We supply axis drives to a large robot builder, who reopens the price every year. We need an AC servo motor of 1.8 kW without a brake, to go ahead of the builder's own reducer.

1. Output: 11.5 N m continuously at 1500 rpm, 28.7 N m at peak, 3000 rpm at most. The amplifier gives up to 400 V, 8.4 A continuously and 20 A at peak.
2. Mounting: flange 130 mm square, pilot 110 h7 and 6 mm high, four 9 mm holes on a 145 mm circle.
3. Shaft end: 24 h6, 40 mm long, tip 58 mm from the mounting face, key 8 x 7 x 25, M5 thread in the tip.
4. Shaft load: 980 N across the tip together with 392 N along the shaft, either way. Bearing life 20,000 hours at 1500 rpm.
5. Position feedback: 20 bits a turn, serial, on 5 V, with the poles' position known at power-up. The feedback unit must come off for service and go back without phasing the motor again.
6. Cables: existing plugs fit an MS3102 size 18 receptacle with four pins and a CM10 receptacle with ten. Both leave on one side, square to the shaft.
7. Room: 190 mm behind the mounting face, and 125 mm from the shaft's axis on the connector side, transport caps included. Otherwise the body stays within a 145 mm square.
8. Mass: 10 kg at most.
9. Surroundings: a room at 40 °C, no forced air, IP67 with plugs mated except at the shaft. Reducer oil reaches the shaft.
10. Volume 20,000 a year. Factory cost €220 or less, with tooling spread over three years.
11. The maker has machining, grinding, presses, winding and assembly. Its suppliers offer forgings, plastics and rubber, castings of every kind, electronics, sheet metal, springs, powder metal, extrusions, magnets, plating and painting.

## Design

**Torque, shaft load and length**

1. **Work out the load cases.** 11.5 N m at 157 rad/s is 1.81 kW. The front bearing takes the most. With bearing centres 111 mm apart and the tip 71 mm ahead of the front one, 980 N becomes 980 × 182 / 111 = 1,610 N, or about 1,630 N with the rotor's weight. The rear bearing takes 630 N.

2. **Share out the length.** The front flange takes 19 mm, the frame 84, the rear bracket 46 and the encoder cover 26. That is 175 mm of the 190 allowed. The stator core gets 70 mm and ends 1 mm short of the bracket's spigot. With a core of 66 mm, a heat-soaked motor would take 20.6 A for peak torque, by estimate, and the amplifier gives 20. The 4 mm more cost about 0.3 kg and some magnet and copper.

3. **Size the air gap.** The rotor is 83.6 mm across in a bore of 85, a gap of 0.7. Rated torque needs a shear of 11.5 / (0.0418 m × 0.0184 m²) = 15 kPa on the rotor's surface, and peak torque 37 kPa. That calls for neodymium magnets: twenty N45SH pieces in two rows make ten poles. At 3000 rpm each pulls outward with about 74 N. The 0.3 mm glass tape carries this at about 11 MPa, of several hundred it bears.

**A winding that machines can make**

4. **Split the stator into twelve teeth.** A one-piece core has no joints, but its slot mouths would be 2.1 mm wide, too narrow for a winding needle carrying 1.18 mm wire. Single teeth are wound from outside, then pressed together by round dovetails. Each tooth is 140 sheets of 0.5 mm M400-50A.

5. **Choose the turns from the amplifier.** Each tooth has 34 turns, and four coils in series give 136 a phase. The estimate is 308 V between lines at 3000 rpm, cold. That gives √3 × 308 × 8.4 / 314 = 14.3 N m, and less with warm magnets.

6. **Join 24 wire ends on one board.** Joining them by hand is slow and easy to get wrong. A four-layer ring board makes the star, and a moulded carrier funnels the wires into its holes. A latched plug brings in the phases, so the bracket comes off without unsoldering.

**Holding a steel core in an aluminium frame**

7. **Extrude the frame.** A die-cast frame would need draft: 84 × tan 1° = 1.5 mm at one end, against a finished wall of 3 mm. The 6063-T6 extrusion has constant walls and brings its cooling fins and screw ribs with it. The cost aim favours it over a frame milled from solid.

8. **Shrink and bond the core.** A shrink fit of 0.09 mm alone is lost after 0.09 / (122 × 11.4e-6) = 65 K of heating. So two lands centre the core, and a band 48 mm long and 0.1 deep between them holds epoxy. It cures with both parts at 150 °C, so the frame still grips the bond at 100 °C. Peak torque is 470 N at the seat, or 0.03 MPa over 16,600 mm² of bond.

9. **Finish the frame's ends last.** The shrunk-in core widens them, so faces and registers keep 0.2 mm of stock. They are turned true to the stator's bore.

**Housings, bearings and oil**

10. **Die cast the flange, bracket and cover in A380.** Iron is about 2.6 times as dense, which would eat into the mass limit, and conducts heat about half as well. At 20,000 a year the dies also beat milling from solid on cost. Only seats, spigots, faces and holes are machined. Turning leaves sharp edges in the mounting face, which can cut the hand that lifts or fits the motor. So its pockets get a 0.3 mm chamfer, and its notches and holes are brushed, at the price of a little machining time.

11. **Use eight short M6 screws.** Long through bolts would release both ends at once. With separate screws the bracket comes off while frame and flange stay joined. At 4.5 N m each screw clamps with about 3,750 N. Four of them hold 15,000 × 0.1 × 0.06 m = 90 N m by friction, against 28.7.

12. **Locate the shaft in front.** A 6206 is clamped by a retainer, and a 6204 floats behind on a 90 N wave washer. An outward pull adds to the washer: 392 + 90 = 482 N. The equivalent load is 0.56 × 1,630 + 1.9 × 482 = 1,830 N. A standard 6206 of 19.5 kN would last about 13,000 hours. The high-capacity one of 23.3 kN lasts (23,300 / 1,830)³ × 10⁶ / 90,000 = 22,900.

13. **Make the shaft of C45.** At the keyway's inner end, 29 mm from the tip, 980 N gives 28.4 N m. On the 20 mm core left there that is 36 MPa. Peak torque's shear raises it to 48, and notches at most triple that: 144, against C45's 200 or so in rotating bending.

14. **Seal each joint.** The shaft seal's sprung lip faces the reducer's oil. O-rings lie in the end faces of frame and cover, squeezed by 23% when metal meets metal. Gaskets seal the receptacles.

**Twenty bits that survive a refit**

15. **Read an optical disc.** One count of 20 bits is 1.2 arcseconds, far finer than a plain resolver gives. A 40 mm glass disc with 2,048 lines, interpolated 512 times, gives 1,048,576 counts. Three more tracks show the poles at power-up.

16. **Give the encoder its own bearings.** A disc on the motor shaft saves length, but must be realigned after each removal. A separate unit spends 14 mm on its Oldham coupling and 10 mm on its bearings, which the length allows. Spring fingers in the slider take up the play.

17. **Allow one position only.** The encoder's screws are unevenly spaced, and each coupling hub has a narrow and a wide dog. The stored angle between index and winding therefore stays valid within the screws' play, 0.4 / 31.5 rad × 5 = 3.6 electrical degrees.

**Leads and bought parts**

18. Three phase leads of 1.5 mm² run down the pedestal, through a P-clip and round the bearing boss to their plug. The boss passes through the ring board and keeps them off the rotor. Earth has its own screw in the bracket. The five-wire encoder harness has a loop, so that the cover can be lifted.

19. Bought: winding wire, bearings, wave washer, seals, magnets, tape, code disc, photodiode array, emitter, connectors, earth terminal, clips, screws, washers, key, labels and caps.

**Making**

- Frame: extruded, bored, tapped, ends finished with the stator in, painted.
- Flange, bracket, cover: die cast, turned, drilled, tapped, painted. The flange's mounting face is chamfered and brushed after turning. The encoder housing is cast and machined too, but left bare.
- Stator and rotor sheets, balance plates, S355 retainer: stamped.
- Insulators, ring carrier, dust ring: moulded in glass-filled PBT. Slider: moulded in PPS-GF40.
- Slot liners: polyester film, formed hot. Separators: polyester film, die cut.
- Shaft and encoder shaft: turned, milled and ground; the motor shaft's seal land is hardened.
- Coupling hubs: sintered, flanks ground.
- Boards: FR4, printed and populated.

**Assembly**

1. Bake each tooth's stack; fit insulators and liners; wind; fold the liners' lips.
2. Press twelve teeth into a ring and push in the separators.
3. Bond the core into the hot frame, finish the ends, solder on the ring board, varnish.
4. Build the rotor on its shaft, then fit rear bearing and coupling hub.
5. Fit front bearing and retainer to the flange, then rotor, circlip and seal.
6. Add the wound frame, latch the phase plug and fit the wired bracket.
7. Fit slider, encoder and cover.
8. Measure and store the pole angle; fit key, label and caps.

For service, the encoder comes off once the cover, the harness plug and four screws are out.

**Check against the brief**

- Rated torque and 3000 rpm: to be tested. The estimate with the motor heat-soaked is 12.7 N m at 8.4 A.
- Peak torque: to be tested on a hot motor. By estimate 28.7 N m then takes 20.6 × 66 / 70 = 19.4 A of the 20, and the estimate may err by more than these 3%. If so, the core must grow.
- Mounting and shaft end: met: 130 mm square, pilot 110 h7 × 6, four 9 mm holes on 145; end 24 h6 × 40, tip at 58, key 8 × 7 × 25, M5.
- Bearing life: met for fatigue, 22,900 hours against 20,000; ordinary grease falls short at about 100 °C, so a high-temperature one must be specified and tested.
- Feedback: 20 bits met as resolution, serial data on 5 V as wired, and the poles at power-up to within 30 electrical degrees; the refit is to be tested.
- Connectors: met: MS3102 size 18 with four pins and CM10 with ten, both upward, square to the shaft.
- Room: met, at 175 of 190 mm behind the face, 112 of 125 from the axis with caps, and a 130 mm square within 145.
- Mass: met, 8.9 kg of 10.
- IP67, the shaft seal in oil, and heat at 40 °C: to be tested.
- Cost: not costed. The extruded frame, die castings, stamped teeth and sintered hubs serve it. Before release, quotes and tooling over 60,000 motors must be summed against €220.

Weak spots:

- The castings have only about 1.5 mm of metal beside the frame screws' holes.
- The frame's lip outside the rear O-ring is 0.8 mm thick.
- Spigot play of 0.02 mm leaves little for scatter in the sizes.
- The encoder boards may reach 103 °C, and their harness socket is rated for 105, so it and its plug must give way to 125 °C types.
- Plastic film and insulators limit the winding's temperature; its hottest spot must be worked out against the film's 130 °C.
- The slider's mould shuts off without draft.
- Fusing is left to the amplifier; the builder must confirm it.

design.py (build123d, millimetres) builds the pieces and their assembly, and ends with product, the parts list, where each made piece names the folder of its shop programs. Part 1 of 3:

FILE: design.py
"""AC servo motor: 1.8 kW, 11.5 N m, 1500 rpm, 400 V, 130 mm flange, 20-bit optical encoder, no brake.

The motor's own frame has z along the shaft, forward from the mounting face, and y toward the receptacles.
The encoder's pieces have z rearward from the seat of its housing.
"""
import functools
import math

from build123d import *


UP = (Align.CENTER, Align.CENTER, Align.MIN)
DOWN = (Align.CENTER, Align.CENTER, Align.MAX)
STOCK = 0.5  # left on cast faces that are machined
DRAFT, CORE_DRAFT, RESIN_DRAFT = 1, 2, 0.6
LEAD_IN = 0.5
NOSE = 0.4  # radius of turned inside corners
PITCH = {2: 0.4, 2.5: 0.45, 3: 0.5, 4: 0.7, 5: 0.8, 6: 1}
CLEARANCE = {2: 2.4, 2.5: 2.9, 3: 3.4, 6: 6.6}
DRILL_POINT = 140

# Mounting face: 130 square, pilot 110 h7, four holes for M8 on a circle of 145
SQUARE, ACROSS_CORNERS, EAR_R, EAR_BLEND, PLATE_T = 130, 165, 20, 0.8, 12
PILOT_D, PILOT_H = 110, 6
MOUNT_PCD, MOUNT_HOLE = 145, 9
HALF = SQUARE / 2

# Frame: a tube with a screw rib and a finned rib on each side, in a pinwheel
FRAME_FRONT, FRAME_L, TUBE_R = -19, 84, 64
FRAME_REAR = FRAME_FRONT - FRAME_L
RIB_IN, RIB_OUT, RIB_FOOT, STEP_IN, STEP_TOP = 27, 38.5, 50, 24.5, 61.8
GROOVES, GROOVE_PITCH, GROOVE_R = 5, 1.8, 0.5
FIN_T, FIN_FLOORS = 1.6, (57, 55)
BOLT, BOLT_AT, BOLT_THREAD = 6, (33.5, 59), 16
EXTRUDED_BORE, SEAT_D, UNDERCUT_L = 120, 122, 2.5
BOND_L, BOND_GAP, BOND_RAMP = 48, 0.1, 1  # a shallow band in the stator's seat holds the epoxy, between two lands that centre the core
END_STOCK = 0.2  # the shrunk-in stator widens the frame, so its end faces and registers are finished after that, true to the stator's bore
FRONT_REGISTER, REAR_REGISTER = 121, SEAT_D + 2 * END_STOCK
SPIGOT_L, SPIGOT_PLAY, REGISTER_EDGE = 5, 0.02, 0.3  # each plain spigot bears over 3, in a fit H7/j6 that its screws draw home
FRAME_O_RING = (1.5, 1.15, 2)  # cord, and depth and width of its recess in the frame's end face
COIL_ROOM_R = 58.7  # both castings keep 3 from the winding

# Front flange
NOTCH_W, NOTCH_DEPTH, NOTCH_DRAFT = 12, 8, 5
POCKET, POCKET_R = [(24, 50), (24, 62.2, 1.5), (-43.5, 62.2, 2), (-43.5, 48, 5), (-52, 41, 1.5), (-45, 32)], 59.6  # cores out each side of the mounting face
POCKET_EDGE = 0.3  # chamfered once the mounting face is turned, so that it doesn't cut a hand
RIB_POCKET, RIB_POCKET_Z, EAR_CORE = [(-29.8, 61.4, 1.5), (-35.8, 61.4, 1.5), (-35.8, 49.5, 1.5), (-29.8, 53, 1.5)], -16, (45.5, 59.2)
DISH_Z, DISH_R, HUB_R, FLANGE_FLOOR = 0.5, 50, 28, -3.5
FLANGE_FLOOR_R, FLANGE_BOSS_R, FLANGE_RIB_Z, WEB_T = 57, 34.7, -10.5, 3.2
SEAL_D, SEAL_W, SEAL_FLOOR, SEAL_LIP_D = 47, 7, -1.5, 43
FRONT_BEARING = (30, 62, 16)  # 6206 of the high-capacity series, the located one
FRONT_BEARING_Z = -5  # its front face
RETAINER_Z = FRONT_BEARING_Z - FRONT_BEARING[2]
FLANGE_BOSS_Z = RETAINER_Z + 0.2  # short of the narrowest bearing, so that the retainer clamps its outer ring
RETAINER_D, RETAINER_BORE, RETAINER_T, RETAINER_SCREW_R, RETAINER_THREAD = 83, 55, 2.66, 35.5, 8.5
SUNK_HEAD_D = 6.72  # ISO 10642 M3

# Rear bracket, from its joint with the frame
BRACKET_PLATE, BRACKET_BOSS, BRACKET_L, BRACKET_PARTING = 5, 12, 36, -3.5
DRUM_R, DRUM_END_R, DRUM_EDGE = 60.8, 59.3, 4
DRUM_FIN_T, DRUM_FIN_R, DRUM_FIN_END, DRUM_FIN_ROOT = 2.6, 63.9, 33, 0.8
DRUM_FINS, DRUM_FIN_STEP, LAST_FIN = 10, 6, 34  # count, and degrees
NECK_D, NECK_L = 79.5, 10
PEDESTAL_W, PEDESTAL_H, PEDESTAL_FRONT, PEDESTAL_EDGE, PEDESTAL_ROOT = 35.6, 81.2, -1, 2.4, 0.9
PEDESTAL_BORE = 29.5
BRACKET_FLOOR_R, BRACKET_FLOOR, BRACKET_BOSS_R, BRACKET_RIB_Z, NECK_BORE = 56.1, -32.5, 27.7, -25, 71
REAR_BEARING = (20, 47, 14)  # 6204, the floating one
REAR_BEARING_Z = -117  # its front face
WAVE_D, WAVE_BORE, WAVE_T, WAVE_H = 46.6, 39.2, 0.6, 2.2  # as fitted, 3.3 when free
WAVE_PRESS = 0.3
WAVE_Z = REAR_BEARING_Z - REAR_BEARING[2] - WAVE_H
REAR_BOSS_Z, REAR_HOLE_D = -9, 38  # the boss passes through the wiring ring, and shuts the leads off from the rotor
STUD_R, STUD_Z, STUD_THREAD, EARTH_ANGLE, CLAMP_ANGLE = 46, -23.5, 7.5, 135, 45  # two studs, for the earth terminal and the leads' P-clip
CLAMP_D, CLAMP_W, CLAMP_T, CLAMP_H, CLAMP_REACH, CLAMP_END = 5, 10, 1.2, 2.6, 10.5, 5
NECK_Z = -BRACKET_L - NECK_L

# Encoder cover, from its mouth
COVER_O_RING = (2, 1.55, 2.6)  # cord, and depth and width of its recess in the mouth
COVER_Z = FRAME_REAR + NECK_Z
COVER_END = -175
COVER_L, COVER_END_R, COVER_EDGE = COVER_Z - COVER_END, 39, 3.5
LUG_AT, LUG_W, LUG_T, LUG_THREAD = (40.7, 23.5), 9, 5.3, 6
PAD_X, PAD_W, PAD_H, PAD_BACK = 16.5, 25, 45, 0.8
COVER_FLOOR_T, COVER_INSIDE_R, COVER_REGISTER_L, PAD_BORE, PAD_THREAD = 2.8, 35.6, 6, 14, 6

# Receptacles: CE05-2A18-10PD (MS3102, size 18) for power, CM10-R10P for the encoder
POWER_Z, POWER_FLANGE, POWER_FLANGE_T, POWER_HOLES, POWER_BARREL, POWER_BARREL_L = -121.5, 35, 3, 27, 28.5, 19
POWER_PINS, POWER_TAIL, POWER_THREAD = 9.6, 11, 8
SIGNAL_Z, SIGNAL_FLANGE_T, SIGNAL_HOLES, SIGNAL_BARREL, SIGNAL_BARREL_L = -162.5, 2, 18.3, 15, 7.5
SIGNAL_PIN_PITCH, SIGNAL_TAIL = 2.4, 7
GASKET_T, GASKET_SQUEEZED = 1, 0.8
CAP_WALL, CAP_GAP = 1.1, 0.3
POWER_CAP_BORE, SIGNAL_CAP_BORE = 28, 14.6  # when free: the caps are stretched onto their barrels
LABEL_L, LABEL_W, LABEL_T, LABEL_Z = 36, 26, 0.2, -54.5
FILM_L, FILM_W, FILM_T = 41, 33, 0.1
KNURL_PITCH, KNURL_R = 1, 0.2

# Stator: twelve segments of one tooth each
SLOTS, SHEET, STACK, STACK_FRONT = 12, 0.5, 70, -27
SHEETS, STACK_REAR = round(STACK / SHEET), STACK_FRONT - STACK
# The core is shrunk in and bonded. The frame goes on at 150 C, when it is 0.37 larger, and the epoxy is cured with frame and core both at 150 C.
# So the bond is free of stress only at that heat: the frame grips it by 0.18 at 20 C, and still by 0.07 (1.7 MPa) at the 100 C of rated load.
# Peak torque shears its 16,600 mm2 with 0.03 MPa, and the stator's heat crosses it with 1.5 K.
STATOR_GRIP = 0.09  # on the two lands
STATOR_D, STATOR_BORE = SEAT_D + STATOR_GRIP, 85
TOOTH_W, TIP_W, TIP_X, TIP_SLOPE, YOKE_X = 11.5, 20, 44.6, 22, 54
TONGUE_R, TONGUE_AT, TONGUE_OUT, TONGUE_NECK, TONGUE_GRIP = 1.2, 58.4, 1.1, 0.25, 0.01  # a round dovetail, undercut by 0.25 a side and tight in its socket
KEY_NOTCH_W, KEY_NOTCH_X = 3.1, 59.6  # in each segment's back: the fixture's key clocks the core by it, and it takes up spare epoxy
PEG_HOLE, PEG_AT, PEG_L = 2, (56.3, 2.5), 2.5
BED_H, BED_R, WINDOW, INSULATOR_R = 5.5, 1.5, (7, 5.5), 57.7
GUIDE_T, GUIDE_W, GUIDE_GAP, OUTER_GUIDE_H, INNER_GUIDE_H = 1.5, 20, 3, 14, 12
LINER_T, LINER_R = 0.25, 0.3
LINER_L = STACK + 2 * (BED_H - BED_R - LINER_T)  # as long as the coil's straight side: 4 of creepage from wire to iron at each end
LINER_LIPS = (4, 3.3)  # at the slot's mouth and at the yoke; each laps the separator, which gives 4 of creepage there too
SEPARATOR_L, SEPARATOR_W, SEPARATOR_T, SEPARATOR_R = STACK + 18, 12, 0.25, 2  # it runs on between the end turns, until they are 3 apart
SEPARATOR_AT = YOKE_X / math.cos(math.pi / SLOTS) - SEPARATOR_W / 2 - 0.1  # its outer edge lies at the yoke
WIRE_D, COIL_ROWS = 1.18, (4, 4, 5, 5, 5, 5, 6)  # 34 turns, from the bore outward
WIRE_PITCH = (YOKE_X - TIP_X - 2 * LINER_T) / len(COIL_ROWS)
TOOTH_ANGLES = [k * 360 / SLOTS - 90 for k in range(SLOTS)]

# Wiring ring, its carrier and the plug of the phase leads, all with z rearward
CARRIER_R, CARRIER_T, CARRIER_Z = (48, 56.4), 2.5, STACK_REAR - OUTER_GUIDE_H
FUNNEL_D, FUNNEL_THROAT, FUNNEL_L = 4.4, 1.35, 2
PRONGS, PRONG_W, PRONG_T, PRONG_L = 6, (3.2, 2), 1.2, 7.5  # they enter the insulators' gaps before the wire ends meet the funnels
RING_PEG_HOLE, RING_PEG_L, RING_PEG_TEETH = 2.2, 2.6, (1, 5, 8)  # unevenly spaced: the ring goes on its carrier one way
BOARD_T, RING_D, RING_BORE, RING_Z = 1.6, 112, 58, CARRIER_Z - CARRIER_T
COIL_END_AT, COIL_END_H, COIL_HOLE = (51.8, 5), OUTER_GUIDE_H + CARRIER_T + BOARD_T + 1.2, 1.5
PHASES, PHASE_PITCH, PHASE_X, PHASE_R, PHASE_HOLE = "WUV", 5.7, 6, 38.7, 1.8  # from the axis outward; Molex Mega-Fit
PHASE_SOCKET, PHASE_PLUG, PHASE_TAIL_X = (13, 18.4, 8), (9.5, 17.4, 6), 8
SILO_W, SILO_L, CATCH_X, CATCH_H = 4.3, 9.5, -3, 1.2
PHASE_PIN, PHASE_PIN_TIP, PHASE_CONTACT, CRIMP_X = 1, -3.5, 2.4, -14
LEAD_D, TERMINAL_L = 2.3, 11.8

# Rotor: ten poles in two rows on a ten-sided core
POLES, CORE_FLAT, CORE_RIB_R, CORE_BORE = 10, 37.5, 39.8, 32
MAGNET_W, MAGNET_T, MAGNET_R, MAGNET_L, TAPE_T = 22, 4, 30, 34.8, 0.3
DRIVE_W, DRIVE_H, DRIVE_PLAY = 6, 2.4, 0.06
BALANCE_D, BALANCE_T, STACK_PLAY = 80, 1.9, 0.3  # a stack is counted to height within half a sheet

# Shaft: end 24 h6 x 40 with a key 8 x 7 x 25 and an M5 hole
TIP_Z, END_D, END_L, SHOULDER_D, SHOULDER_Z, SHOULDER_R = 58, 24, 40, 28, 14, 5
KEY_W, KEY_H, KEY_L, KEYWAY, KEY_GRIP = 8, 7, 25, 4, 0.02  # the keyway is P9
END_THREAD = 12
COLLAR_D, WAIST_D, STUB_D, STUB_L, STUB_FLAT = 36, 26, 5, 4.8, 2
BEARING_GRIP, SMALL_PLAY, HUB_PLAY, BOND_PLAY = 0.01, 0.02, 0.1, 0.06  # on the diameter; the rotor's bearing seats are k5, the encoder's are bonded
CLIP_T, CLIP_SLOT, CLIP_LAND = 1.5, 1.6, 2.6  # DIN 471
FRONT_CLIP_GROOVE, CORE_CLIP_GROOVE = 28.6, 30.3  # DIN 471, 30 and 32
CORE_CLIP_Z = STACK_REAR - BALANCE_T - STACK_PLAY
STUB_Z = REAR_BEARING_Z - REAR_BEARING[2] - LEAD_IN

# Oldham coupling, greased
COUPLING_D, HUB_ARM_W, HUB_BOSS_D, HUB_NOSE_D, HUB_NOSE_L = 26, 8, 12, 8, 1.5
DOG_W, DOG_IN, DOG_H, DOG_LEAD_IN = (3, 4.4), 9, 2.7, 0.4  # a narrow and a wide dog: it engages one way only
SLIDER_T, SLIDER_BORE, SLIDER_GAP, SLOT_ROOT = 3.6, 5, 0.5, 5
LEDGE_W, LEDGE_T = 2, 0.8  # each slot takes its dog from one face only, so the slider can't be turned over to a wrong angle
# A spring finger presses each dog on the slot's rigid flank with 4 N: no backlash up to 0.08 N m, against the 0.015 that
# the encoder takes at full acceleration, and the slider shifts under 2 to 5 N
FINGER_T, FINGER_GAP, FINGER_SLIT, FINGER_PAD_AT, FINGER_PAD_R, FINGER_PRESS = 0.9, 0.3, 1, 11.2, 0.6, 0.1
SLIDER_Z = STUB_Z - STUB_L - SLIDER_GAP
ENCODER_STUB_Z = SLIDER_Z - SLIDER_T - SLIDER_GAP - STUB_L

# Encoder
ENCODER_D, ENCODER_SEAT = 72, 2
ENCODER_Z = FRAME_REAR + NECK_Z + ENCODER_SEAT
ENCODER_FLOOR, ENCODER_RIM, ENCODER_WEB, ENCODER_BOSS_D, ENCODER_LIP_D = 6.5, 7.3, 2.5, 19, 10.5
ENCODER_SCREW_R, ENCODER_SCREW_ANGLES, ENCODER_THREAD = 31.5, (75, 165, 240, 345), 6  # unevenly spaced: it goes on one way only
SMALL_BEARING = (6, 13, 5)  # 686
SMALL_BEARING_Z = ENCODER_Z - ENCODER_STUB_Z
SMALL_BEARING_END = SMALL_BEARING_Z + 2 * SMALL_BEARING[2]
DISC_D, DISC_T, DISC_BORE, DISC_FLANGE_D, DISC_Z = 40, 1, 10, 18, SMALL_BEARING_END + 2
DISC_PLAY = 0.3  # room to centre the disc by its tracks
TRACK_AT = (0, -16.5)  # where the light crosses the disc
DUST_RING_D, DUST_RING_WALL, DUST_RING_H, POST_R, POST_D, POST_ANGLES = 54, 1.6, 8, 23.5, 5.8, (90, 202, -22)
HOLDER_W, HOLDER_T, LAMP_BOSS_D, LAMP_BOSS_H, LAMP_D = 7, 2, 6, 2.2, 3
LAMP_LEGS, LAMP_REACH, LAMP_HOLE = 2.54, 5.5, 0.9
MAIN_BOARD_Z = ENCODER_FLOOR + DUST_RING_H
DETECTOR_R, DETECTOR_SPAN = (10.2, 25), 59
DETECTOR_SCREW_R, DETECTOR_SCREW_ANGLE, DETECTOR_BORE = 22.6, 51, 2.4  # outside the disc, with 0.2 each way to align the grating
HEADER_R, HEADER_ANGLE, HEADER_PITCH, HEADER_PINS, HEADER_HOLE = 22.5, -62.5, 1.27, 10, 0.65
HEADER_BASE, HEADER_PIN, HEADER_PIN_L, HEADER_SOCKET_H, HEADER_CONTACT = 1.5, 0.4, 4, 4.4, 0.8
RELIEF_W, RELIEF_DEPTH, POST_BORE, LAMP_WINDOW = 3.2, 0.8, 2.7, LAMP_BOSS_D + 0.4
SOCKET_X, SOCKET_SIZE, SOCKET_PITCH, PLUG_OUT = 23, (4.1, 9.5, 4.2), 1.25, 2.2


def polar(radius, angle):
    return radius * math.cos(math.radians(angle)), radius * math.sin(math.radians(angle))


def turn(point, angle):
    return tuple(Vector(point).rotate(Axis.Z, angle))[:2]


def pinwheel(point):
    return [turn(point, 90 * side) for side in range(4)]


def square(pitch):
    return [(x * pitch / 2, y * pitch / 2) for x, y in ((1, 1), (-1, 1), (-1, -1), (1, -1))]


def tan(angle):
    return math.tan(math.radians(angle))


BOLT_HOLES = pinwheel(BOLT_AT)
MOUNT_HOLES = pinwheel(polar(MOUNT_PCD / 2, 45))
RETAINER_HOLES = pinwheel(polar(RETAINER_SCREW_R, 45))
LUG_HOLES, LUG_CORES = pinwheel(LUG_AT), pinwheel((LUG_AT[0] - 7, LUG_AT[1]))
ENCODER_HOLES = [polar(ENCODER_SCREW_R, angle) for angle in ENCODER_SCREW_ANGLES]
HOUSING_HOLES = [(-x, y) for x, y in ENCODER_HOLES]
POST_HOLES = [polar(POST_R, angle) for angle in POST_ANGLES]
DETECTOR_HOLES = [polar(DETECTOR_SCREW_R, side * DETECTOR_SCREW_ANGLE - 90) for side in (-1, 1)]
HEADER_ROW = [(k - (HEADER_PINS - 1) / 2) * HEADER_PITCH for k in range(HEADER_PINS)]
HEADER_HOLES = [turn((HEADER_R, y), HEADER_ANGLE) for y in HEADER_ROW]
LAMP_HOLES = [(side * LAMP_LEGS / 2, TRACK_AT[1] + LAMP_REACH) for side in (-1, 1)]
PEG_HOLES = [(PEG_AT[0], side * PEG_AT[1]) for side in (-1, 1)]
COIL_ENDS = [(COIL_END_AT[0], side * COIL_END_AT[1]) for side in (-1, 1)]
SIGNAL_PINS = [((k - (count - 1) / 2) * SIGNAL_PIN_PITCH, row * SIGNAL_PIN_PITCH) for row, count in ((1, 3), (0, 4), (-1, 3)) for k in range(count)]
WIRE_ENDS = [turn(end, angle) for angle in TOOTH_ANGLES for end in COIL_ENDS]
RING_PEGS = [polar(COIL_END_AT[0], TOOTH_ANGLES[tooth]) for tooth in RING_PEG_TEETH]
PHASE_ROW = [(1 - k) * PHASE_PITCH for k in range(len(PHASES))]
PHASE_HOLES = [(PHASE_X + PHASE_TAIL_X, y - PHASE_R) for y in PHASE_ROW]
STUDS = EARTH_AT, CLAMP_AT = [polar(STUD_R, angle) for angle in (EARTH_ANGLE, CLAMP_ANGLE)]
PEDESTAL_TOP = Plane((0, PEDESTAL_H, POWER_Z - FRAME_REAR), (1, 0, 0), (0, 1, 0))
PAD_TOP = Plane((PAD_X, PAD_H, SIGNAL_Z - COVER_Z), (1, 0, 0), (0, 1, 0))


def outline(corners, plane=Plane.XY):
    """A sketch through corners (u, v); a third number rounds that corner."""
    points = [corner[:2] for corner in corners]
    if sum(a[0] * b[1] - b[0] * a[1] for a, b in zip(points, points[1:] + points[:1])) < 0:
        points.reverse()
    with BuildSketch(plane) as sketch:
        Polygon(*points, align=None)
        for u, v, radius in (corner for corner in corners if len(corner) == 3):
            fillet(sketch.vertices().sort_by_distance((u, v, 0))[0], radius)
    return sketch.sketch


def section(*corners):
    """Half of a round piece, as (radius, z)."""
    return outline(corners, Plane.XZ)


def drafted(sketch, length, angle=DRAFT, edge=0):
    """Prisms on the sketch, up or down z, whose walls lean in by the draft angle; edge rounds their far end."""
    prisms = []
    for face in sketch.faces():
        with BuildPart() as prism:
            extrude(face, abs(length), dir=(0, 0, length))
            walls = [wall for wall in prism.faces() if abs(wall.normal_at().Z) < 0.5]
            draft(walls, Plane((0, 0, face.center().Z), z_dir=(0, 0, length)), angle)
            if edge:
                fillet(prism.faces().sort_by(Axis((0, 0, 0), (0, 0, length)))[-1].edges(), edge)
        prisms.append(prism.part)
    return prisms


def tap_drill(d, thread):
    """Diameter and full depth of the hole under a blind thread."""
    return d - PITCH[d], thread + 2 * PITCH[d]


def tapped(d, thread):
    """What a blind tapped hole takes away, from z = 0 down."""
    core, depth = tap_drill(d, thread)
    r, mouth = d / 2, 0.2
    with BuildPart() as hole:
        revolve(section((0, 0), (r + mouth, 0), (r, -mouth), (r, -thread), (core / 2, -thread), (core / 2, -depth), (0, -depth - core / 2 / tan(DRILL_POINT / 2))), Axis.Z)
    return hole.part


def spigot_profile(register, joint, way):
    """A spigot with its lead-in, from its end to the joint face at z = joint; it points along way."""
    r, end = (register - SPIGOT_PLAY) / 2, joint + way * SPIGOT_L
    return [(r - LEAD_IN, end), (r, end - way * LEAD_IN), (r, joint, NOSE)]


def o_ring_recess(register, o_ring, face, way):
    """The mouth of a bore, from its end face at z = face inward along way. The O-ring lies round the spigot that enters, and the joint faces squeeze it by 23%."""
    r, (_, depth, width) = register / 2, o_ring
    floor = face + way * depth
    return [(r + width, face), (r + width, floor, NOSE), (r + REGISTER_EDGE, floor), (r, floor + way * REGISTER_EDGE)]


# ---------------------------------------------------------------- housings
def ribbed_tube(z):
    """The outline that the frame and both castings share."""
    rib = [(STEP_IN, RIB_FOOT), (RIB_OUT, RIB_FOOT), (RIB_OUT, HALF, 0.5), (RIB_IN, HALF, 0.5), (RIB_IN, STEP_TOP, 0.5), (STEP_IN, STEP_TOP, 0.5)]
    with BuildSketch(Plane.XY.offset(z)) as sketch:
        Circle(TUBE_R)
        with PolarLocations(0, 4):
            add(outline(rib))
            add(outline([(-u, *rest) for u, *rest in rib]))
        fillet([v for v in sketch.vertices() if abs(math.hypot(v.X, v.Y) - TUBE_R) < 0.001 and min(abs(v.X), abs(v.Y)) > 1], 1.3)
    return sketch.sketch


def frame_section():
    gap = (RIB_OUT - RIB_IN - 3 * FIN_T) / 2
    with BuildSketch() as sketch:
        add(ribbed_tube(0))
        for side in range(4):
            with Locations(Rot(0, 0, 90 * side)):
                with Locations(((RIB_IN + RIB_OUT) / 2, HALF)):
                    with GridLocations(GROOVE_PITCH, 0, GROOVES, 1):
                        Circle(GROOVE_R, mode=Mode.SUBTRACT)
                for k, floor in enumerate(FIN_FLOORS):
                    with Locations((-RIB_IN - FIN_T - gap / 2 - k * (gap + FIN_T), HALF)):
                        SlotOverall(2 * (HALF - floor), gap, rotation=90, mode=Mode.SUBTRACT)
        fin_edges = [turn((-RIB_IN - FIN_T - k * (gap + FIN_T) - edge, HALF), 90 * side) for side in range(4) for k in range(2) for edge in (0, gap)]
        fillet([sketch.vertices().sort_by_distance((*edge, 0))[0] for edge in fin_edges], 0.5)
        Circle(EXTRUDED_BORE / 2, mode=Mode.SUBTRACT)
    return sketch.sketch


def frame_mouth(register, face, way):
    """The O-ring's recess and the register behind it, which runs out into the narrower bore."""
    end = face + way * SPIGOT_L
    return [*o_ring_recess(register, FRAME_O_RING, face, way), (register / 2, end), (register / 2 - END_STOCK, end + way * 2 * END_STOCK)]


# The frame's bore from the rear; the stator stops on its step, and an undercut there clears the first sheet's edge
STATOR_SEAT, STATOR_STOP, STEP_BORE = SEAT_D / 2, STACK_FRONT - FRAME_FRONT, FRONT_REGISTER / 2 - END_STOCK
REAR_MOUTH = frame_mouth(REAR_REGISTER, -FRAME_L, 1)
BOND_REAR, BOND_FRONT = (STATOR_STOP - (STACK + way * BOND_L) / 2 for way in (1, -1))
BOND_BAND = [(STATOR_SEAT, BOND_REAR), (STATOR_SEAT + BOND_GAP, BOND_REAR + BOND_RAMP), (STATOR_SEAT + BOND_GAP, BOND_FRONT - BOND_RAMP), (STATOR_SEAT, BOND_FRONT)]
UNDERCUT = [(STATOR_SEAT, STATOR_STOP - UNDERCUT_L), (STATOR_SEAT + NOSE, STATOR_STOP - UNDERCUT_L / 2), (STATOR_SEAT + NOSE, STATOR_STOP, NOSE), (STEP_BORE, STATOR_STOP)]
FRONT_MOUTH = frame_mouth(FRONT_REGISTER, 0, -1)


def make_frame():
    with BuildPart() as frame:
        extrude(frame_section(), -FRAME_L)
        revolve(section((0, -FRAME_L), *REAR_MOUTH, *BOND_BAND, *UNDERCUT, *FRONT_MOUTH[::-1], (0, 0)), Axis.Z, mode=Mode.SUBTRACT)
        with Locations(*BOLT_HOLES):
            with Locations(Pos(0, 0, 0), Pos(0, 0, -FRAME_L) * Rot(180, 0, 0)):
                add(tapped(BOLT, BOLT_THREAD), mode=Mode.SUBTRACT)
    return frame.part


def web(inner, outer, top, floor):
    """A cast rib along x, which stands on the floor with rounded roots and narrows toward its top."""
    half, sunk = WEB_T / 2, floor + math.copysign(1, floor - top)
    side = [(half + 1, sunk), (half + 1, floor), (half, floor, 0.8), (half - abs(top - floor) * tan(3), top, 0.6)]
    with BuildPart() as rib:
        extrude(outline(side + [(-y, *rest) for y, *rest in side[::-1]], Plane.YZ.offset(inner)), outer - inner)
    return rib.part


@functools.cache
def flange_casting():
    """The front flange as it leaves the die, which parts at the floor of the screw notches."""
    parting, top, end = -NOTCH_DEPTH, PILOT_H + STOCK, FRAME_FRONT - SPIGOT_L - STOCK
    pilot, spigot, seat = PILOT_D / 2 + STOCK, FRONT_REGISTER / 2 + STOCK, FRONT_BEARING[1] / 2 - STOCK
    seal, lip, boss_end = SEAL_D / 2 - STOCK, SEAL_LIP_D / 2 - STOCK, FLANGE_BOSS_Z - STOCK
    with BuildPart() as flange:
        with BuildSketch(Plane.XY.offset(parting), mode=Mode.PRIVATE) as plate:
            Rectangle(SQUARE, SQUARE)
            Circle(ACROSS_CORNERS / 2, mode=Mode.INTERSECT)
            fillet(plate.vertices(), EAR_R)
        add(drafted(plate.sketch, STOCK - parting, edge=1.6))
        add(drafted(plate.sketch, -PLATE_T - parting, edge=EAR_BLEND))
        add(drafted(ribbed_tube(parting), FRAME_FRONT - STOCK - parting))
        fillet([root for root in flange.edges(Select.NEW) if min(abs(root.center().X), abs(root.center().Y)) > RIB_OUT - 0.5 and root.center().Z < 0.01 - PLATE_T], EAR_BLEND)
        # pilot, seal hub and spigot
        revolve(section((0, 0), (pilot + 2, 0), (pilot + 2, STOCK), (pilot + 0.2, STOCK, 0.8), (pilot, top), (0, top)), Axis.Z)
        revolve(section((0, FRAME_FRONT), (spigot + 2, FRAME_FRONT), (spigot + 2, FRAME_FRONT - STOCK), (spigot + 0.2, FRAME_FRONT - STOCK, 0.8), (spigot, end), (0, end)), Axis.Z)
        revolve(section((HUB_R - 0.5, top), (HUB_R + 0.5, DISH_Z, 1.5), (DISH_R - 0.5, DISH_Z, 1.5), (DISH_R + 0.5, top)), Axis.Z, mode=Mode.SUBTRACT)
        # room for the coil ends, round the bearing boss
        revolve(section((0, end), (0, boss_end), (FLANGE_BOSS_R - 0.4, boss_end), (FLANGE_BOSS_R + 0.3, FLANGE_FLOOR, 1.5), (FLANGE_FLOOR_R, FLANGE_FLOOR, 2), (COIL_ROOM_R, end)), Axis.Z, mode=Mode.SUBTRACT)
        with PolarLocations(0, 8):
            add(web(FLANGE_BOSS_R - 2, COIL_ROOM_R, FLANGE_RIB_Z, FLANGE_FLOOR))
        with Locations(*[(*hole, boss_end) for hole in RETAINER_HOLES]):
            Cone(3.6, 4.2, FLANGE_FLOOR + 1 - boss_end, align=UP)
        revolve(section((0, top), (seal, top), (seal - 0.3, SEAL_FLOOR + STOCK, 0.6), (lip, SEAL_FLOOR + STOCK), (lip - 0.2, FRONT_BEARING_Z + 0.5), (RETAINER_BORE / 2 - 1, FRONT_BEARING_Z + 0.5, 0.6),
                        (RETAINER_BORE / 2 - 0.9, FRONT_BEARING_Z - STOCK), (seat - 0.3, FRONT_BEARING_Z - STOCK, 0.8), (seat + 0.2, boss_end), (0, boss_end)), Axis.Z, mode=Mode.SUBTRACT)
        # notches for the screw heads, and cored holes
        with BuildSketch(Plane.XY.offset(STOCK), mode=Mode.PRIVATE) as notches:
            with PolarLocations(0, 4):
                with Locations((BOLT_AT[0], BOLT_AT[1] + NOTCH_W / 2)):
                    SlotCenterToCenter(NOTCH_W, NOTCH_W + 2 * (STOCK - parting) * tan(NOTCH_DRAFT), rotation=90)
        add(drafted(notches.sketch, parting - STOCK, NOTCH_DRAFT), mode=Mode.SUBTRACT)
        with BuildSketch(Plane.XY.offset(STOCK), mode=Mode.PRIVATE) as pocket:
            add(outline(POCKET))
            Circle(POCKET_R, mode=Mode.SUBTRACT)
            fillet(pocket.vertices().sort_by_distance((0, 0, 0))[:2], 1.2)
        with PolarLocations(0, 4):
            add(drafted(pocket.sketch, parting - STOCK, 2.5, edge=0.6), mode=Mode.SUBTRACT)
            add(drafted(outline(RIB_POCKET, Plane.XY.offset(STOCK)), RIB_POCKET_Z - STOCK, 2.5, edge=0.6), mode=Mode.SUBTRACT)
            with Locations((*EAR_CORE, parting)):
                Cone(1.8, 2.3, STOCK - parting, align=UP, mode=Mode.SUBTRACT)
        with Locations(*[(*hole, parting) for hole in MOUNT_HOLES]):
            Cone(MOUNT_HOLE / 2 - 0.8, MOUNT_HOLE / 2 - 0.3, STOCK - parting, align=UP, mode=Mode.SUBTRACT)
            Cone(MOUNT_HOLE / 2 - 0.4, MOUNT_HOLE / 2 - 0.8, PLATE_T + parting, align=DOWN, mode=Mode.SUBTRACT)
        with Locations(*[(*hole, parting) for hole in BOLT_HOLES]):
            Cone(BOLT / 2, BOLT / 2 - 0.6, parting - FRAME_FRONT + STOCK, align=DOWN, mode=Mode.SUBTRACT)
    return flange.part


PILOT_PROFILE = [(PILOT_D / 2 - 0.01 - LEAD_IN, PILOT_H), (PILOT_D / 2 - 0.01, PILOT_H - LEAD_IN), (PILOT_D / 2 - 0.01, 0, NOSE)]
SEAL_BORE = [(SEAL_D / 2 + 0.4, PILOT_H), (SEAL_D / 2, PILOT_H - 1.1), (SEAL_D / 2, SEAL_FLOOR, NOSE), (SEAL_LIP_D / 2, SEAL_FLOOR)]
FRONT_SEAT = [(FRONT_BEARING[1] / 2 + LEAD_IN, FLANGE_BOSS_Z), (FRONT_BEARING[1] / 2, FLANGE_BOSS_Z + LEAD_IN), (FRONT_BEARING[1] / 2, FRONT_BEARING_Z, NOSE),
              (RETAINER_BORE / 2, FRONT_BEARING_Z), (RETAINER_BORE / 2, FRONT_BEARING_Z + 1, NOSE), (SEAL_LIP_D / 2, FRONT_BEARING_Z + 1)]
FRONT_SPIGOT = spigot_profile(FRONT_REGISTER, FRAME_FRONT, -1)


def make_front_flange():
    far, end = ACROSS_CORNERS, FRAME_FRONT - SPIGOT_L
    with BuildPart() as flange:
        add(flange_casting())
        revolve(section((far, 0), *PILOT_PROFILE[::-1], *SEAL_BORE, *FRONT_SEAT[::-1], (DISH_R, FLANGE_BOSS_Z), (DISH_R, end), *FRONT_SPIGOT, (far, FRAME_FRONT)), Axis.Z, mode=Mode.INTERSECT)
        mounting_face = flange.faces().sort_by_distance((PILOT_D / 2 + 2, 0, 0))[0]
        pockets = mounting_face.wires().sort_by(SortBy.LENGTH)[-6:-2]  # only the pilot's circle and the rim are longer
        chamfer([edge for pocket in pockets for edge in pocket.edges()], POCKET_EDGE)
        with Locations(*MOUNT_HOLES):
            Hole(MOUNT_HOLE / 2, PLATE_T + 1)
        with Locations(*BOLT_HOLES):
            Hole(CLEARANCE[BOLT] / 2, 1 - FRAME_FRONT)
        with Locations(*[Pos(*hole, FLANGE_BOSS_Z) * Rot(180, 0, 0) for hole in RETAINER_HOLES]):
            add(tapped(3, RETAINER_THREAD), mode=Mode.SUBTRACT)
    return flange.part


def lugs(z, grow=0.0):
    """The four screw lugs of the encoder cover."""
    x, y, half = *LUG_AT, LUG_W / 2 + grow
    with BuildSketch(Plane.XY.offset(z)) as sketch:
        with PolarLocations(0, 4):
            add(outline([(x - 16, y - half), (x + half, y - half, 2.5), (x + half, y + half, 2.5), (x - 16, y + half)]))
    return sketch.sketch


def drum_fin():
    with BuildPart() as fin:
        with BuildSketch(Plane.XY.offset(1 - BRACKET_PLATE)):
            with Locations((DRUM_FIN_R - 4, 0)):
                SlotOverall(8, DRUM_FIN_T)
        extrude(amount=BRACKET_PLATE - 1 - DRUM_FIN_END, taper=DRAFT)
        revolve(section((DISH_R, 0), (TUBE_R, 0), (TUBE_R, -DRUM_FIN_END, 2), (DISH_R, -DRUM_FIN_END)), Axis.Z, mode=Mode.INTERSECT)
    return fin.part


def finned_drum():
    """Each side carries a row of fins; the pedestal takes the place of most of the upper row."""
    with BuildPart() as drum:
        revolve(section((0, 0), (DRUM_R, 0), (DRUM_R, 1 - BRACKET_PLATE), (DRUM_END_R, -BRACKET_L, DRUM_EDGE), (0, -BRACKET_L)), Axis.Z)
        with Locations(*[Rot(0, 0, 90 * side + LAST_FIN - k * DRUM_FIN_STEP) for side in range(4) for k in range(3 if side == 1 else DRUM_FINS)]):
            add(drum_fin())
        fillet([root for root in drum.edges(Select.NEW) if root.center().Z < -BRACKET_PLATE], DRUM_FIN_ROOT)
    return drum.part


@functools.cache
def bracket_blank():
    """The rear bracket as cast, before the side core opens its pedestal."""
    parting, top, end = BRACKET_PARTING, SPIGOT_L + STOCK, NECK_Z - STOCK
    spigot, seat, shoulder = REAR_REGISTER / 2 + STOCK, REAR_BEARING[1] / 2 - STOCK, WAVE_Z - FRAME_REAR + STOCK
    wide, front, rear = PEDESTAL_W / 2, PEDESTAL_W / 2 - 0.05, PEDESTAL_W / 2 - (BRACKET_L + parting) * tan(DRAFT)
    with BuildPart() as bracket:
        add(drafted(ribbed_tube(parting), STOCK - parting))
        add(drafted(ribbed_tube(parting), -BRACKET_PLATE - parting))
        with PolarLocations(0, 4):
            add(drafted(outline([(RIB_IN, RIB_FOOT - 4), (RIB_OUT, RIB_FOOT - 4), (RIB_OUT, HALF, 0.5), (RIB_IN, HALF, 0.5)], Plane.XY.offset(parting)), -BRACKET_BOSS - parting))
        add(finned_drum())
        # spigot and neck
        revolve(section((0, top), (spigot, top), (spigot + 0.2, STOCK, 0.8), (spigot + 2, STOCK), (spigot + 2, -1), (DISH_R, -1), (DISH_R, -BRACKET_L),
                        (NECK_D / 2 + 0.3, -BRACKET_L, 1), (NECK_D / 2, end), (0, end)), Axis.Z)
        add(drafted(lugs(1 - BRACKET_L, 0.3), end + BRACKET_L - 1, 1.5))
        plan = [(front, PEDESTAL_FRONT, PEDESTAL_EDGE), (wide, parting), (rear, -BRACKET_L, PEDESTAL_EDGE)]
        extrude(outline(plan + [(-x, *rest) for x, *rest in plan[::-1]], Plane.XZ.offset(-RIB_FOOT)), RIB_FOOT - PEDESTAL_H - STOCK)
        fillet(bracket.edges(Select.NEW), PEDESTAL_ROOT)
        # room for the coil ends and leads, round the bearing boss
        revolve(section((0, top), (COIL_ROOM_R, top), (BRACKET_FLOOR_R, BRACKET_FLOOR, 2), (BRACKET_BOSS_R + 0.7, BRACKET_FLOOR, 1.5), (BRACKET_BOSS_R, REAR_BOSS_Z + STOCK),
                        (seat + 0.2, REAR_BOSS_Z + STOCK), (seat - 0.3, shoulder, 0.8), (REAR_HOLE_D / 2 - STOCK, shoulder), (REAR_HOLE_D / 2 - 0.8, -BRACKET_L),
                        (NECK_BORE / 2 - 0.6, -BRACKET_L, 1.5), (NECK_BORE / 2, end), (0, end)), Axis.Z, mode=Mode.SUBTRACT)
        with Locations(*[Rot(0, 0, 45 * k) for k in range(8) if k != 2]):
            add(web(BRACKET_BOSS_R - 2, BRACKET_FLOOR_R + 2, BRACKET_RIB_Z, BRACKET_FLOOR))
        with Locations(*[(*at, BRACKET_FLOOR) for at in LUG_CORES]):
            Cone(2, 2.6, NECK_L, align=DOWN, mode=Mode.SUBTRACT)  # cores out the lugs
        with Locations(*[(*at, STUD_Z + STOCK) for at in STUDS]):
            Cone(5, 4.3, STUD_Z + STOCK - BRACKET_FLOOR + 1, align=DOWN)
        with BuildSketch(Plane.XY.offset(1 - BRACKET_L)):
            with Locations(*[Location(polar(ENCODER_SCREW_R + 1, angle), angle) for angle in ENCODER_SCREW_ANGLES]):
                SlotOverall(10, 8)
        extrude(amount=end + ENCODER_SEAT + BRACKET_L - 1, taper=3)
        with Locations(*[(*hole, parting) for hole in BOLT_HOLES]):
            Cone(BOLT / 2 - 0.5, BOLT / 2, STOCK - parting, align=UP, mode=Mode.SUBTRACT)
            Cone(BOLT / 2, BOLT / 2 - 0.5, BRACKET_BOSS + parting, align=DOWN, mode=Mode.SUBTRACT)
    return bracket.part


def side_core(top, bore, depth):
    """The drafted core of a lead way, from the cast face above top inward."""
    with BuildPart() as core:
        with Locations(top.offset(STOCK)):
            Cone(bore / 2 - depth * tan(CORE_DRAFT), bore / 2, depth, align=DOWN)
    return core.part


def pedestal_core():
    return side_core(PEDESTAL_TOP, PEDESTAL_BORE, 27.5)


REAR_SPIGOT = spigot_profile(REAR_REGISTER, 0, 1)
REAR_SEAT = [(REAR_BEARING[1] / 2 + LEAD_IN, REAR_BOSS_Z), (REAR_BEARING[1] / 2 + 0.01, REAR_BOSS_Z - LEAD_IN), (REAR_BEARING[1] / 2 + 0.01, WAVE_Z - FRAME_REAR, 0.2), (REAR_HOLE_D / 2, WAVE_Z - FRAME_REAR)]
ENCODER_RECESS = [(ENCODER_D / 2 + REGISTER_EDGE, NECK_Z), (ENCODER_D / 2, NECK_Z + REGISTER_EDGE), (ENCODER_D / 2, NECK_Z + ENCODER_SEAT, NOSE)]


def make_rear_bracket():
    far, hole, inside = ACROSS_CORNERS, REAR_HOLE_D / 2, BRACKET_BOSS_R + 5
    with BuildPart() as bracket:
        add(bracket_blank())
        add(pedestal_core(), mode=Mode.SUBTRACT)
        revolve(section((far, 0), *REAR_SPIGOT[::-1], (inside, SPIGOT_L), (inside, REAR_BOSS_Z), *REAR_SEAT, (hole, NECK_Z + ENCODER_SEAT), *ENCODER_RECESS[::-1], (far, NECK_Z)), Axis.Z, mode=Mode.INTERSECT)
        with Locations(*BOLT_HOLES):
            Hole(CLEARANCE[BOLT] / 2, BRACKET_BOSS + 1)
        with Locations(*[(*at, STUD_Z) for at in STUDS]):
            Cylinder(6, 2 * STOCK, align=UP, mode=Mode.SUBTRACT)
            add(tapped(4, STUD_THREAD), mode=Mode.SUBTRACT)
        with Locations(*[Pos(*at, NECK_Z) * Rot(180, 0, 0) for at in LUG_HOLES]):
            add(tapped(3, LUG_THREAD), mode=Mode.SUBTRACT)
        with Locations(*[Pos(*at, NECK_Z + ENCODER_SEAT) * Rot(180, 0, 0) for at in ENCODER_HOLES]):
            add(tapped(3, ENCODER_THREAD), mode=Mode.SUBTRACT)
        with Locations(PEDESTAL_TOP):
            Box(2 * PEDESTAL_W, 2 * PEDESTAL_W, 2 * STOCK, align=UP, mode=Mode.SUBTRACT)
            with Locations(*square(POWER_HOLES)):
                add(tapped(3, POWER_THREAD), mode=Mode.SUBTRACT)
    return bracket.part


@functools.cache
def cover_blank():
    """The encoder cover as cast, before the side core opens its pad."""
    wide, rear, floor = PAD_W / 2 + 0.3, PAD_W / 2 + 0.3 - COVER_L * tan(DRAFT), COVER_FLOOR_T - COVER_L
    with BuildPart() as cover:
        revolve(section((0, STOCK), (NECK_D / 2, STOCK), (NECK_D / 2, -PAD_BACK), (COVER_END_R, -COVER_L, COVER_EDGE), (0, -COVER_L)), Axis.Z)
        add(drafted(lugs(STOCK), -LUG_T - STOCK, CORE_DRAFT, edge=0.6))
        plan = [(PAD_X - wide, -PAD_BACK), (PAD_X + wide, -PAD_BACK), (PAD_X + rear, -COVER_L, 2), (PAD_X - rear, -COVER_L, 2)]
        extrude(outline(plan, Plane.XZ.offset(-PAD_X)), PAD_X - PAD_H - STOCK)
        revolve(section((0, STOCK), (COVER_INSIDE_R, STOCK), (COVER_INSIDE_R - 0.8, floor, 2.5), (0, floor)), Axis.Z, mode=Mode.SUBTRACT)
    return cover.part


def pad_core():
    return side_core(PAD_TOP, PAD_BORE, 22)


COVER_BORE = [*o_ring_recess(ENCODER_D, COVER_O_RING, 0, -1), (ENCODER_D / 2, -COVER_REGISTER_L, NOSE)]


def make_encoder_cover():
    far = ACROSS_CORNERS
    with BuildPart() as cover:
        add(cover_blank())
        add(pad_core(), mode=Mode.SUBTRACT)
        revolve(section((0, 1), (far, 1), (far, 0), *COVER_BORE, (0, -COVER_REGISTER_L)), Axis.Z, mode=Mode.SUBTRACT)
        with Locations(*LUG_HOLES):
            Hole(CLEARANCE[3] / 2, LUG_T + 1)
        with Locations(PAD_TOP):
            Box(2 * PAD_W, 2 * PAD_W, 2 * STOCK, align=UP, mode=Mode.SUBTRACT)
            with Locations(*square(SIGNAL_HOLES)):
                add(tapped(2.5, PAD_THREAD), mode=Mode.SUBTRACT)
    return cover.part


def make_bearing_retainer():
    with BuildPart() as retainer:
        with BuildSketch():
            Circle(RETAINER_D / 2)
            Circle(RETAINER_BORE / 2, mode=Mode.SUBTRACT)
        extrude(amount=RETAINER_T)
        with Locations(*[(*hole, RETAINER_T) for hole in RETAINER_HOLES]):
            CounterSinkHole(CLEARANCE[3] / 2, SUNK_HEAD_D / 2, counter_sink_angle=90)
    return retainer.part


# ---------------------------------------------------------------- stator
def tooth_tip(half_width):
    """One side of a tooth tip, from inside the bore to the flank."""
    return [(STATOR_BORE / 2 - 3, half_width), (TIP_X - (half_width - TOOTH_W / 2) * tan(TIP_SLOPE), half_width), (TIP_X, TOOTH_W / 2)]


def both_sides(half):
    return half + [(x, -y, *rest) for x, y, *rest in half[::-1]]


def make_stator_lamination():
    edge = 180 / SLOTS
    mouth, corner, root = tooth_tip(TIP_W / 2)
    with BuildPart() as lamination:
        with BuildSketch() as flat:
            Circle(STATOR_D / 2)
            Circle(STATOR_BORE / 2, mode=Mode.SUBTRACT)
            add(outline(both_sides([mouth, (*corner, 0.4), (*root, 0.4), (YOKE_X, TOOTH_W / 2, 0.4), (YOKE_X, YOKE_X * tan(edge)), polar(STATOR_D, edge)])), mode=Mode.INTERSECT)
            for side, radius, mode in ((1, TONGUE_R, Mode.ADD), (-1, TONGUE_R - TONGUE_GRIP, Mode.SUBTRACT)):  # the dovetail and its socket
                with Locations(turn((TONGUE_AT, TONGUE_OUT), side * edge)):
                    Circle(radius, mode=mode)
                fillet(flat.vertices().sort_by_distance((*polar(TONGUE_AT, side * edge), 0))[:2], TONGUE_NECK)
            with Locations((KEY_NOTCH_X, 0)):
                RectangleRounded(KEY_NOTCH_W, KEY_NOTCH_W, 0.3, align=(Align.MIN, Align.CENTER), mode=Mode.SUBTRACT)
            with Locations(*PEG_HOLES):
                Circle(PEG_HOLE / 2, mode=Mode.SUBTRACT)
        extrude(amount=SHEET)
    return lamination.part


def make_insulator():
    """Caps one end of a tooth: a bed for the wire between an inner and an outer guide."""
    with BuildPart() as insulator:
        extrude(outline([(-TOOTH_W / 2, 0), (TOOTH_W / 2, 0), (TOOTH_W / 2, BED_H, BED_R), (-TOOTH_W / 2, BED_H, BED_R)], Plane.YZ.offset(TIP_X - 0.5)), YOKE_X - TIP_X + 1)
        with BuildSketch():
            with Locations(((TIP_X + YOKE_X) / 2, 0)):
                RectangleRounded(*WINDOW, 1)
        extrude(amount=BED_H, taper=-DRAFT, mode=Mode.SUBTRACT)
        with BuildSketch():
            Circle(INSULATOR_R)
            with Locations((YOKE_X, 0)):
                Rectangle(10, GUIDE_W + 6, align=(Align.MIN, Align.CENTER), mode=Mode.INTERSECT)
        extrude(amount=GUIDE_T)
        with BuildSketch():
            with Locations(*[(YOKE_X + GUIDE_T / 2, side * (GUIDE_W + GUIDE_GAP) / 4) for side in (-1, 1)]):
                Rectangle(GUIDE_T, (GUIDE_W - GUIDE_GAP) / 2)
        extrude(amount=OUTER_GUIDE_H, taper=RESIN_DRAFT)
        with BuildSketch():
            add(outline(both_sides(tooth_tip(TIP_W / 2 - 1))))
            Circle(STATOR_BORE / 2 + 0.3, mode=Mode.SUBTRACT)
        extrude(amount=INNER_GUIDE_H, taper=RESIN_DRAFT)
        with Locations(*PEG_HOLES):
            Cone(PEG_HOLE / 2 - 0.15, PEG_HOLE / 2 - 0.03, PEG_L, align=DOWN)
    return insulator.part

def liner_faces(folded):
    """The corners of a slot liner's section, from the slot's mouth to the yoke: the face on the iron, and the face toward the coil."""
    edge, half = 180 / SLOTS, SEPARATOR_T / 2
    middle = Vector(polar(1, edge))  # outward along the middle of the slot
    across = middle.rotate(Axis.Z, -90)
    ends = []
    for corner, heading, lip, lip_way in zip((TIP_X, YOKE_X), (90 + TIP_SLOPE, 90), LINER_LIPS, (middle, -middle)):
        root, way = Vector(corner, 0), Vector(polar(1, heading))
        crease = root + way * ((half - (root + Vector(0, TOOTH_W / 2)).dot(across)) / way.dot(across))  # where the leg meets the separator
        fold = way.get_angle(lip_way)
        deduction = 2 * (LINER_R + LINER_T) * tan(fold / 2) - math.radians(fold) * (LINER_R + LINER_T / 2)
        ends.append([root, crease, crease + lip_way * lip] if folded else [root, crease + way * (lip - deduction)])
    outside = ends[0][::-1] + ends[1]
    normals = [(b - a).normalized().rotate(Axis.Z, 90) for a, b in zip(outside, outside[1:])]
    inside = [at + (m + n) * (LINER_T / (1 + m.dot(n))) for at, m, n in zip(outside, normals[:1] + normals, normals + normals[-1:])]
    return [[(at.X, at.Y, radius) if 0 < k < len(face) - 1 else (at.X, at.Y) for k, at in enumerate(face)] for face, radius in ((outside, LINER_R + LINER_T), (inside, LINER_R))]


def make_slot_liner(folded=True):
    """Lines the tip, flank and yoke of a tooth. It goes on as an open trough; after winding, both lips are folded over the coil and shut it off from the iron."""
    outside, inside = liner_faces(folded)
    with BuildPart() as liner:
        extrude(outline(outside + inside[::-1], Plane.XZ), LINER_L / 2, both=True)
    return liner.part


def make_phase_separator():
    """Parts the two coils of a slot; its round corners lead it in between the liners' lips."""
    with BuildPart() as separator:
        with BuildSketch():
            RectangleRounded(SEPARATOR_W, SEPARATOR_L, SEPARATOR_R)
        extrude(amount=SEPARATOR_T)
    return separator.part


def make_coil():
    """Wound on the tooth row by row; both wire ends rise to the wiring ring."""
    inner, start = TOOTH_W / 2 + LINER_T, TIP_X + LINER_T
    with BuildPart() as coil:
        with BuildSketch() as turns:
            with BuildLine():
                last = Polyline((start + len(COIL_ROWS) * WIRE_PITCH, inner + 0.4), (YOKE_X - LINER_T - 0.4, inner), (start + 0.4, inner), (start, inner + 0.4)) @ 1
                for row, count in enumerate(COIL_ROWS):
                    x, y = start + row * WIRE_PITCH, inner + count * WIRE_PITCH - 0.45
                    if abs(last.Y - y) > 0.01:
                        Line(last, (x, y))
                    last = ThreePointArc((x, y), (x + WIRE_PITCH / 2, y + 0.4), (x + WIRE_PITCH, y)) @ 1
                Line(last, (last.X, inner + 0.4))
            make_face()
        with BuildSketch(Plane.YZ.offset(start), mode=Mode.PRIVATE) as bed:
            RectangleRounded(2 * inner, STACK + 2 * BED_H, BED_R + LINER_T)
        sweep(turns.sketch, bed.sketch.wire())
        with Locations(*[(*end, -STACK / 2 - BED_H - 3) for end in COIL_ENDS]):
            Cylinder(WIRE_D / 2, COIL_END_H - BED_H - 3, align=DOWN)
    return coil.part


def make_ring_carrier():
    """Lies on the insulators, between coils and wiring ring; its funnels gather the 24 wire ends into the ring's holes."""
    root, tip = PRONG_W
    with BuildPart() as carrier:
        with BuildSketch():
            Circle(CARRIER_R[1])
            Circle(CARRIER_R[0], mode=Mode.SUBTRACT)
        extrude(amount=CARRIER_T)
        with Locations(*WIRE_ENDS):
            Cone(FUNNEL_D / 2, FUNNEL_THROAT / 2, FUNNEL_L, align=UP, mode=Mode.SUBTRACT)
            Hole(FUNNEL_THROAT / 2)
        for angle in TOOTH_ANGLES[::SLOTS // PRONGS]:
            with BuildSketch(Location(polar(YOKE_X + GUIDE_T / 2, angle), angle)):
                Rectangle(PRONG_T, root)
            with BuildSketch(Location((*polar(YOKE_X + GUIDE_T / 2, angle), -PRONG_L), angle)):
                Rectangle(PRONG_T - 2 * PRONG_L * tan(RESIN_DRAFT), tip)
            loft()
        with Locations(*[(*peg, CARRIER_T) for peg in RING_PEGS]):
            Cone(RING_PEG_HOLE / 2 - 0.05, RING_PEG_HOLE / 2 - 0.25, RING_PEG_L, align=UP)
    return carrier.part


def make_wiring_ring():
    with BuildPart() as ring:
        with BuildSketch():
            Circle(RING_D / 2)
            Circle(RING_BORE / 2, mode=Mode.SUBTRACT)
            for holes, d in ((WIRE_ENDS, COIL_HOLE), (PHASE_HOLES, PHASE_HOLE), (RING_PEGS, RING_PEG_HOLE)):
                with Locations(*holes):
                    Circle(d / 2, mode=Mode.SUBTRACT)
        extrude(amount=BOARD_T)
    return ring.part


# ---------------------------------------------------------------- rotor
END_R, SHOULDER, FRONT_JOURNAL, CORE_SEAT = (END_D - 0.01) / 2, SHOULDER_D / 2, (FRONT_BEARING[0] + BEARING_GRIP) / 2, (CORE_BORE - BOND_PLAY) / 2
REAR_JOURNAL, STUB = (REAR_BEARING[0] + BEARING_GRIP) / 2, (STUB_D - HUB_PLAY) / 2
COLLAR_Z, SEAT_END = STACK_FRONT + BALANCE_T, CORE_CLIP_Z - CLIP_SLOT - CLIP_LAND
BLEND = math.degrees(2 * math.atan((SHOULDER_D - END_D) / 2 / (TIP_Z - END_L - SHOULDER_Z)))  # the arc from the shaft end up to its shoulder
SHAFT_FRONT = [(END_R - 1, TIP_Z), (END_R, TIP_Z - 1), (END_R, TIP_Z - END_L - (SHOULDER_R - 0.1) * tan(BLEND / 2), SHOULDER_R - 0.1),
               (SHOULDER, SHOULDER_Z), (SHOULDER, SEAL_FLOOR + 0.6), (FRONT_JOURNAL, SEAL_FLOOR - 0.1), (FRONT_JOURNAL, RETAINER_Z, NOSE), (COLLAR_D / 2, RETAINER_Z)]
SHAFT_REAR = [(STUB - 0.3, STUB_Z - STUB_L), (STUB, STUB_Z - STUB_L + 0.5), (STUB, STUB_Z, 0.2), (REAR_JOURNAL - LEAD_IN, STUB_Z), (REAR_JOURNAL, STUB_Z + LEAD_IN),
              (REAR_JOURNAL, REAR_BEARING_Z, NOSE), (WAIST_D / 2 - 0.3, REAR_BEARING_Z), (WAIST_D / 2, REAR_BEARING_Z + 0.3), (WAIST_D / 2, SEAT_END, 1),
              (CORE_SEAT - LEAD_IN, SEAT_END), (CORE_SEAT, SEAT_END + LEAD_IN), (CORE_SEAT, COLLAR_Z), (COLLAR_D / 2, COLLAR_Z)]
CLIP_GROOVES = [(FRONT_CLIP_GROOVE, FRONT_BEARING_Z), (CORE_CLIP_GROOVE, CORE_CLIP_Z - CLIP_SLOT)]  # diameter, rear flank
DRIVE_FLOOR, FLAT = CORE_BORE / 2 - DRIVE_H - 0.3, STUB_FLAT - HUB_PLAY / 2


def make_shaft():
    with BuildPart() as shaft:
        revolve(section((0, TIP_Z), *SHAFT_FRONT, *SHAFT_REAR[::-1], (0, STUB_Z - STUB_L)), Axis.Z)
        for d, z in CLIP_GROOVES:
            revolve(section((d / 2, z), (COLLAR_D, z), (COLLAR_D, z + CLIP_SLOT), (d / 2, z + CLIP_SLOT)), Axis.Z, mode=Mode.SUBTRACT)
        with BuildSketch(Plane.ZX.offset(END_D / 2 - KEYWAY)):
            with Locations((TIP_Z - KEY_L / 2, 0)):
                SlotCenterToCenter(KEY_L, KEY_W - KEY_GRIP)
        extrude(amount=KEY_H, mode=Mode.SUBTRACT)
        # the groove that the rotor laminations drive
        with BuildSketch(Plane.ZX.offset(DRIVE_FLOOR)):
            with Locations(((STACK_FRONT + SEAT_END) / 2, 0)):
                SlotCenterToCenter(STACK_FRONT - SEAT_END, DRIVE_W + DRIVE_PLAY)
        extrude(amount=KEY_H, mode=Mode.SUBTRACT)
        with Locations((0, FLAT, STUB_Z)):
            Box(STUB_D, STUB_D, STUB_L, align=(Align.CENTER, Align.MIN, Align.MAX), mode=Mode.SUBTRACT)  # drives the coupling hub
        with Locations((0, 0, TIP_Z)):
            add(tapped(5, END_THREAD), mode=Mode.SUBTRACT)
            Cone(0, 3.5, 3.5 / tan(30), align=DOWN, mode=Mode.SUBTRACT)  # centre
        with Locations((0, 0, STUB_Z - STUB_L)):
            Cone(1.2, 0, 1.2 / tan(30), align=UP, mode=Mode.SUBTRACT)  # centre
    return shaft.part


def make_rotor_lamination():
    with BuildPart() as lamination:
        with BuildSketch():
            Circle(CORE_RIB_R)
            with PolarLocations(CORE_FLAT, POLES):
                Rectangle(MAGNET_T, MAGNET_W + 0.2, align=(Align.MIN, Align.CENTER), mode=Mode.SUBTRACT)
            Circle(CORE_BORE / 2, mode=Mode.SUBTRACT)
            with Locations((0, CORE_BORE / 2)):
                RectangleRounded(DRIVE_W, 2 * DRIVE_H, 0.4)
        extrude(amount=SHEET)
    return lamination.part


def make_balance_plate():
    with BuildPart() as plate:
        with BuildSketch():
            Circle(BALANCE_D / 2)
            Circle(CORE_BORE / 2, mode=Mode.SUBTRACT)
        extrude(amount=BALANCE_T)
    return plate.part


def make_magnet():
    with BuildPart() as magnet:
        with BuildSketch():
            with Locations((MAGNET_T - MAGNET_R, 0)):
                Circle(MAGNET_R)
            Rectangle(2 * MAGNET_T, MAGNET_W, align=(Align.MIN, Align.CENTER), mode=Mode.INTERSECT)
        extrude(amount=MAGNET_L)
    return magnet.part


def make_magnet_tape():
    with BuildSketch() as centres:
        RegularPolygon(CORE_FLAT + MAGNET_T - MAGNET_R, POLES)
    with BuildPart() as tape:
        with BuildSketch():
            offset(centres.sketch, MAGNET_R + TAPE_T)
            offset(centres.sketch, MAGNET_R, mode=Mode.SUBTRACT)
        extrude(amount=STACK)
    return tape.part


# ---------------------------------------------------------------- coupling and encoder
def hub_arms():
    with BuildSketch() as arms:
        Circle(COUPLING_D / 2)
        Rectangle(2 * COUPLING_D, HUB_ARM_W, mode=Mode.INTERSECT)
        Circle(HUB_BOSS_D / 2)
        fillet([root for root in arms.vertices() if abs(root.X) < HUB_BOSS_D / 2 and abs(root.Y) > 1], 1)
    return arms.sketch


def hub_dogs(stock):
    with BuildSketch(Plane.XY.offset(STUB_L)) as dogs:
        for angle, width in zip((0, 180), DOG_W):
            with PolarLocations(DOG_IN, 1, angle):
                Rectangle(COUPLING_D, width + 2 * stock, align=(Align.MIN, Align.CENTER))
        Circle(COUPLING_D / 2, mode=Mode.INTERSECT)
    return dogs.sketch


def hub_bore():
    with BuildSketch() as bore:
        Circle(STUB_D / 2)
        with Locations((0, STUB_FLAT)):
            Rectangle(STUB_D, STUB_D, align=(Align.CENTER, Align.MIN), mode=Mode.SUBTRACT)
    return bore.sketch
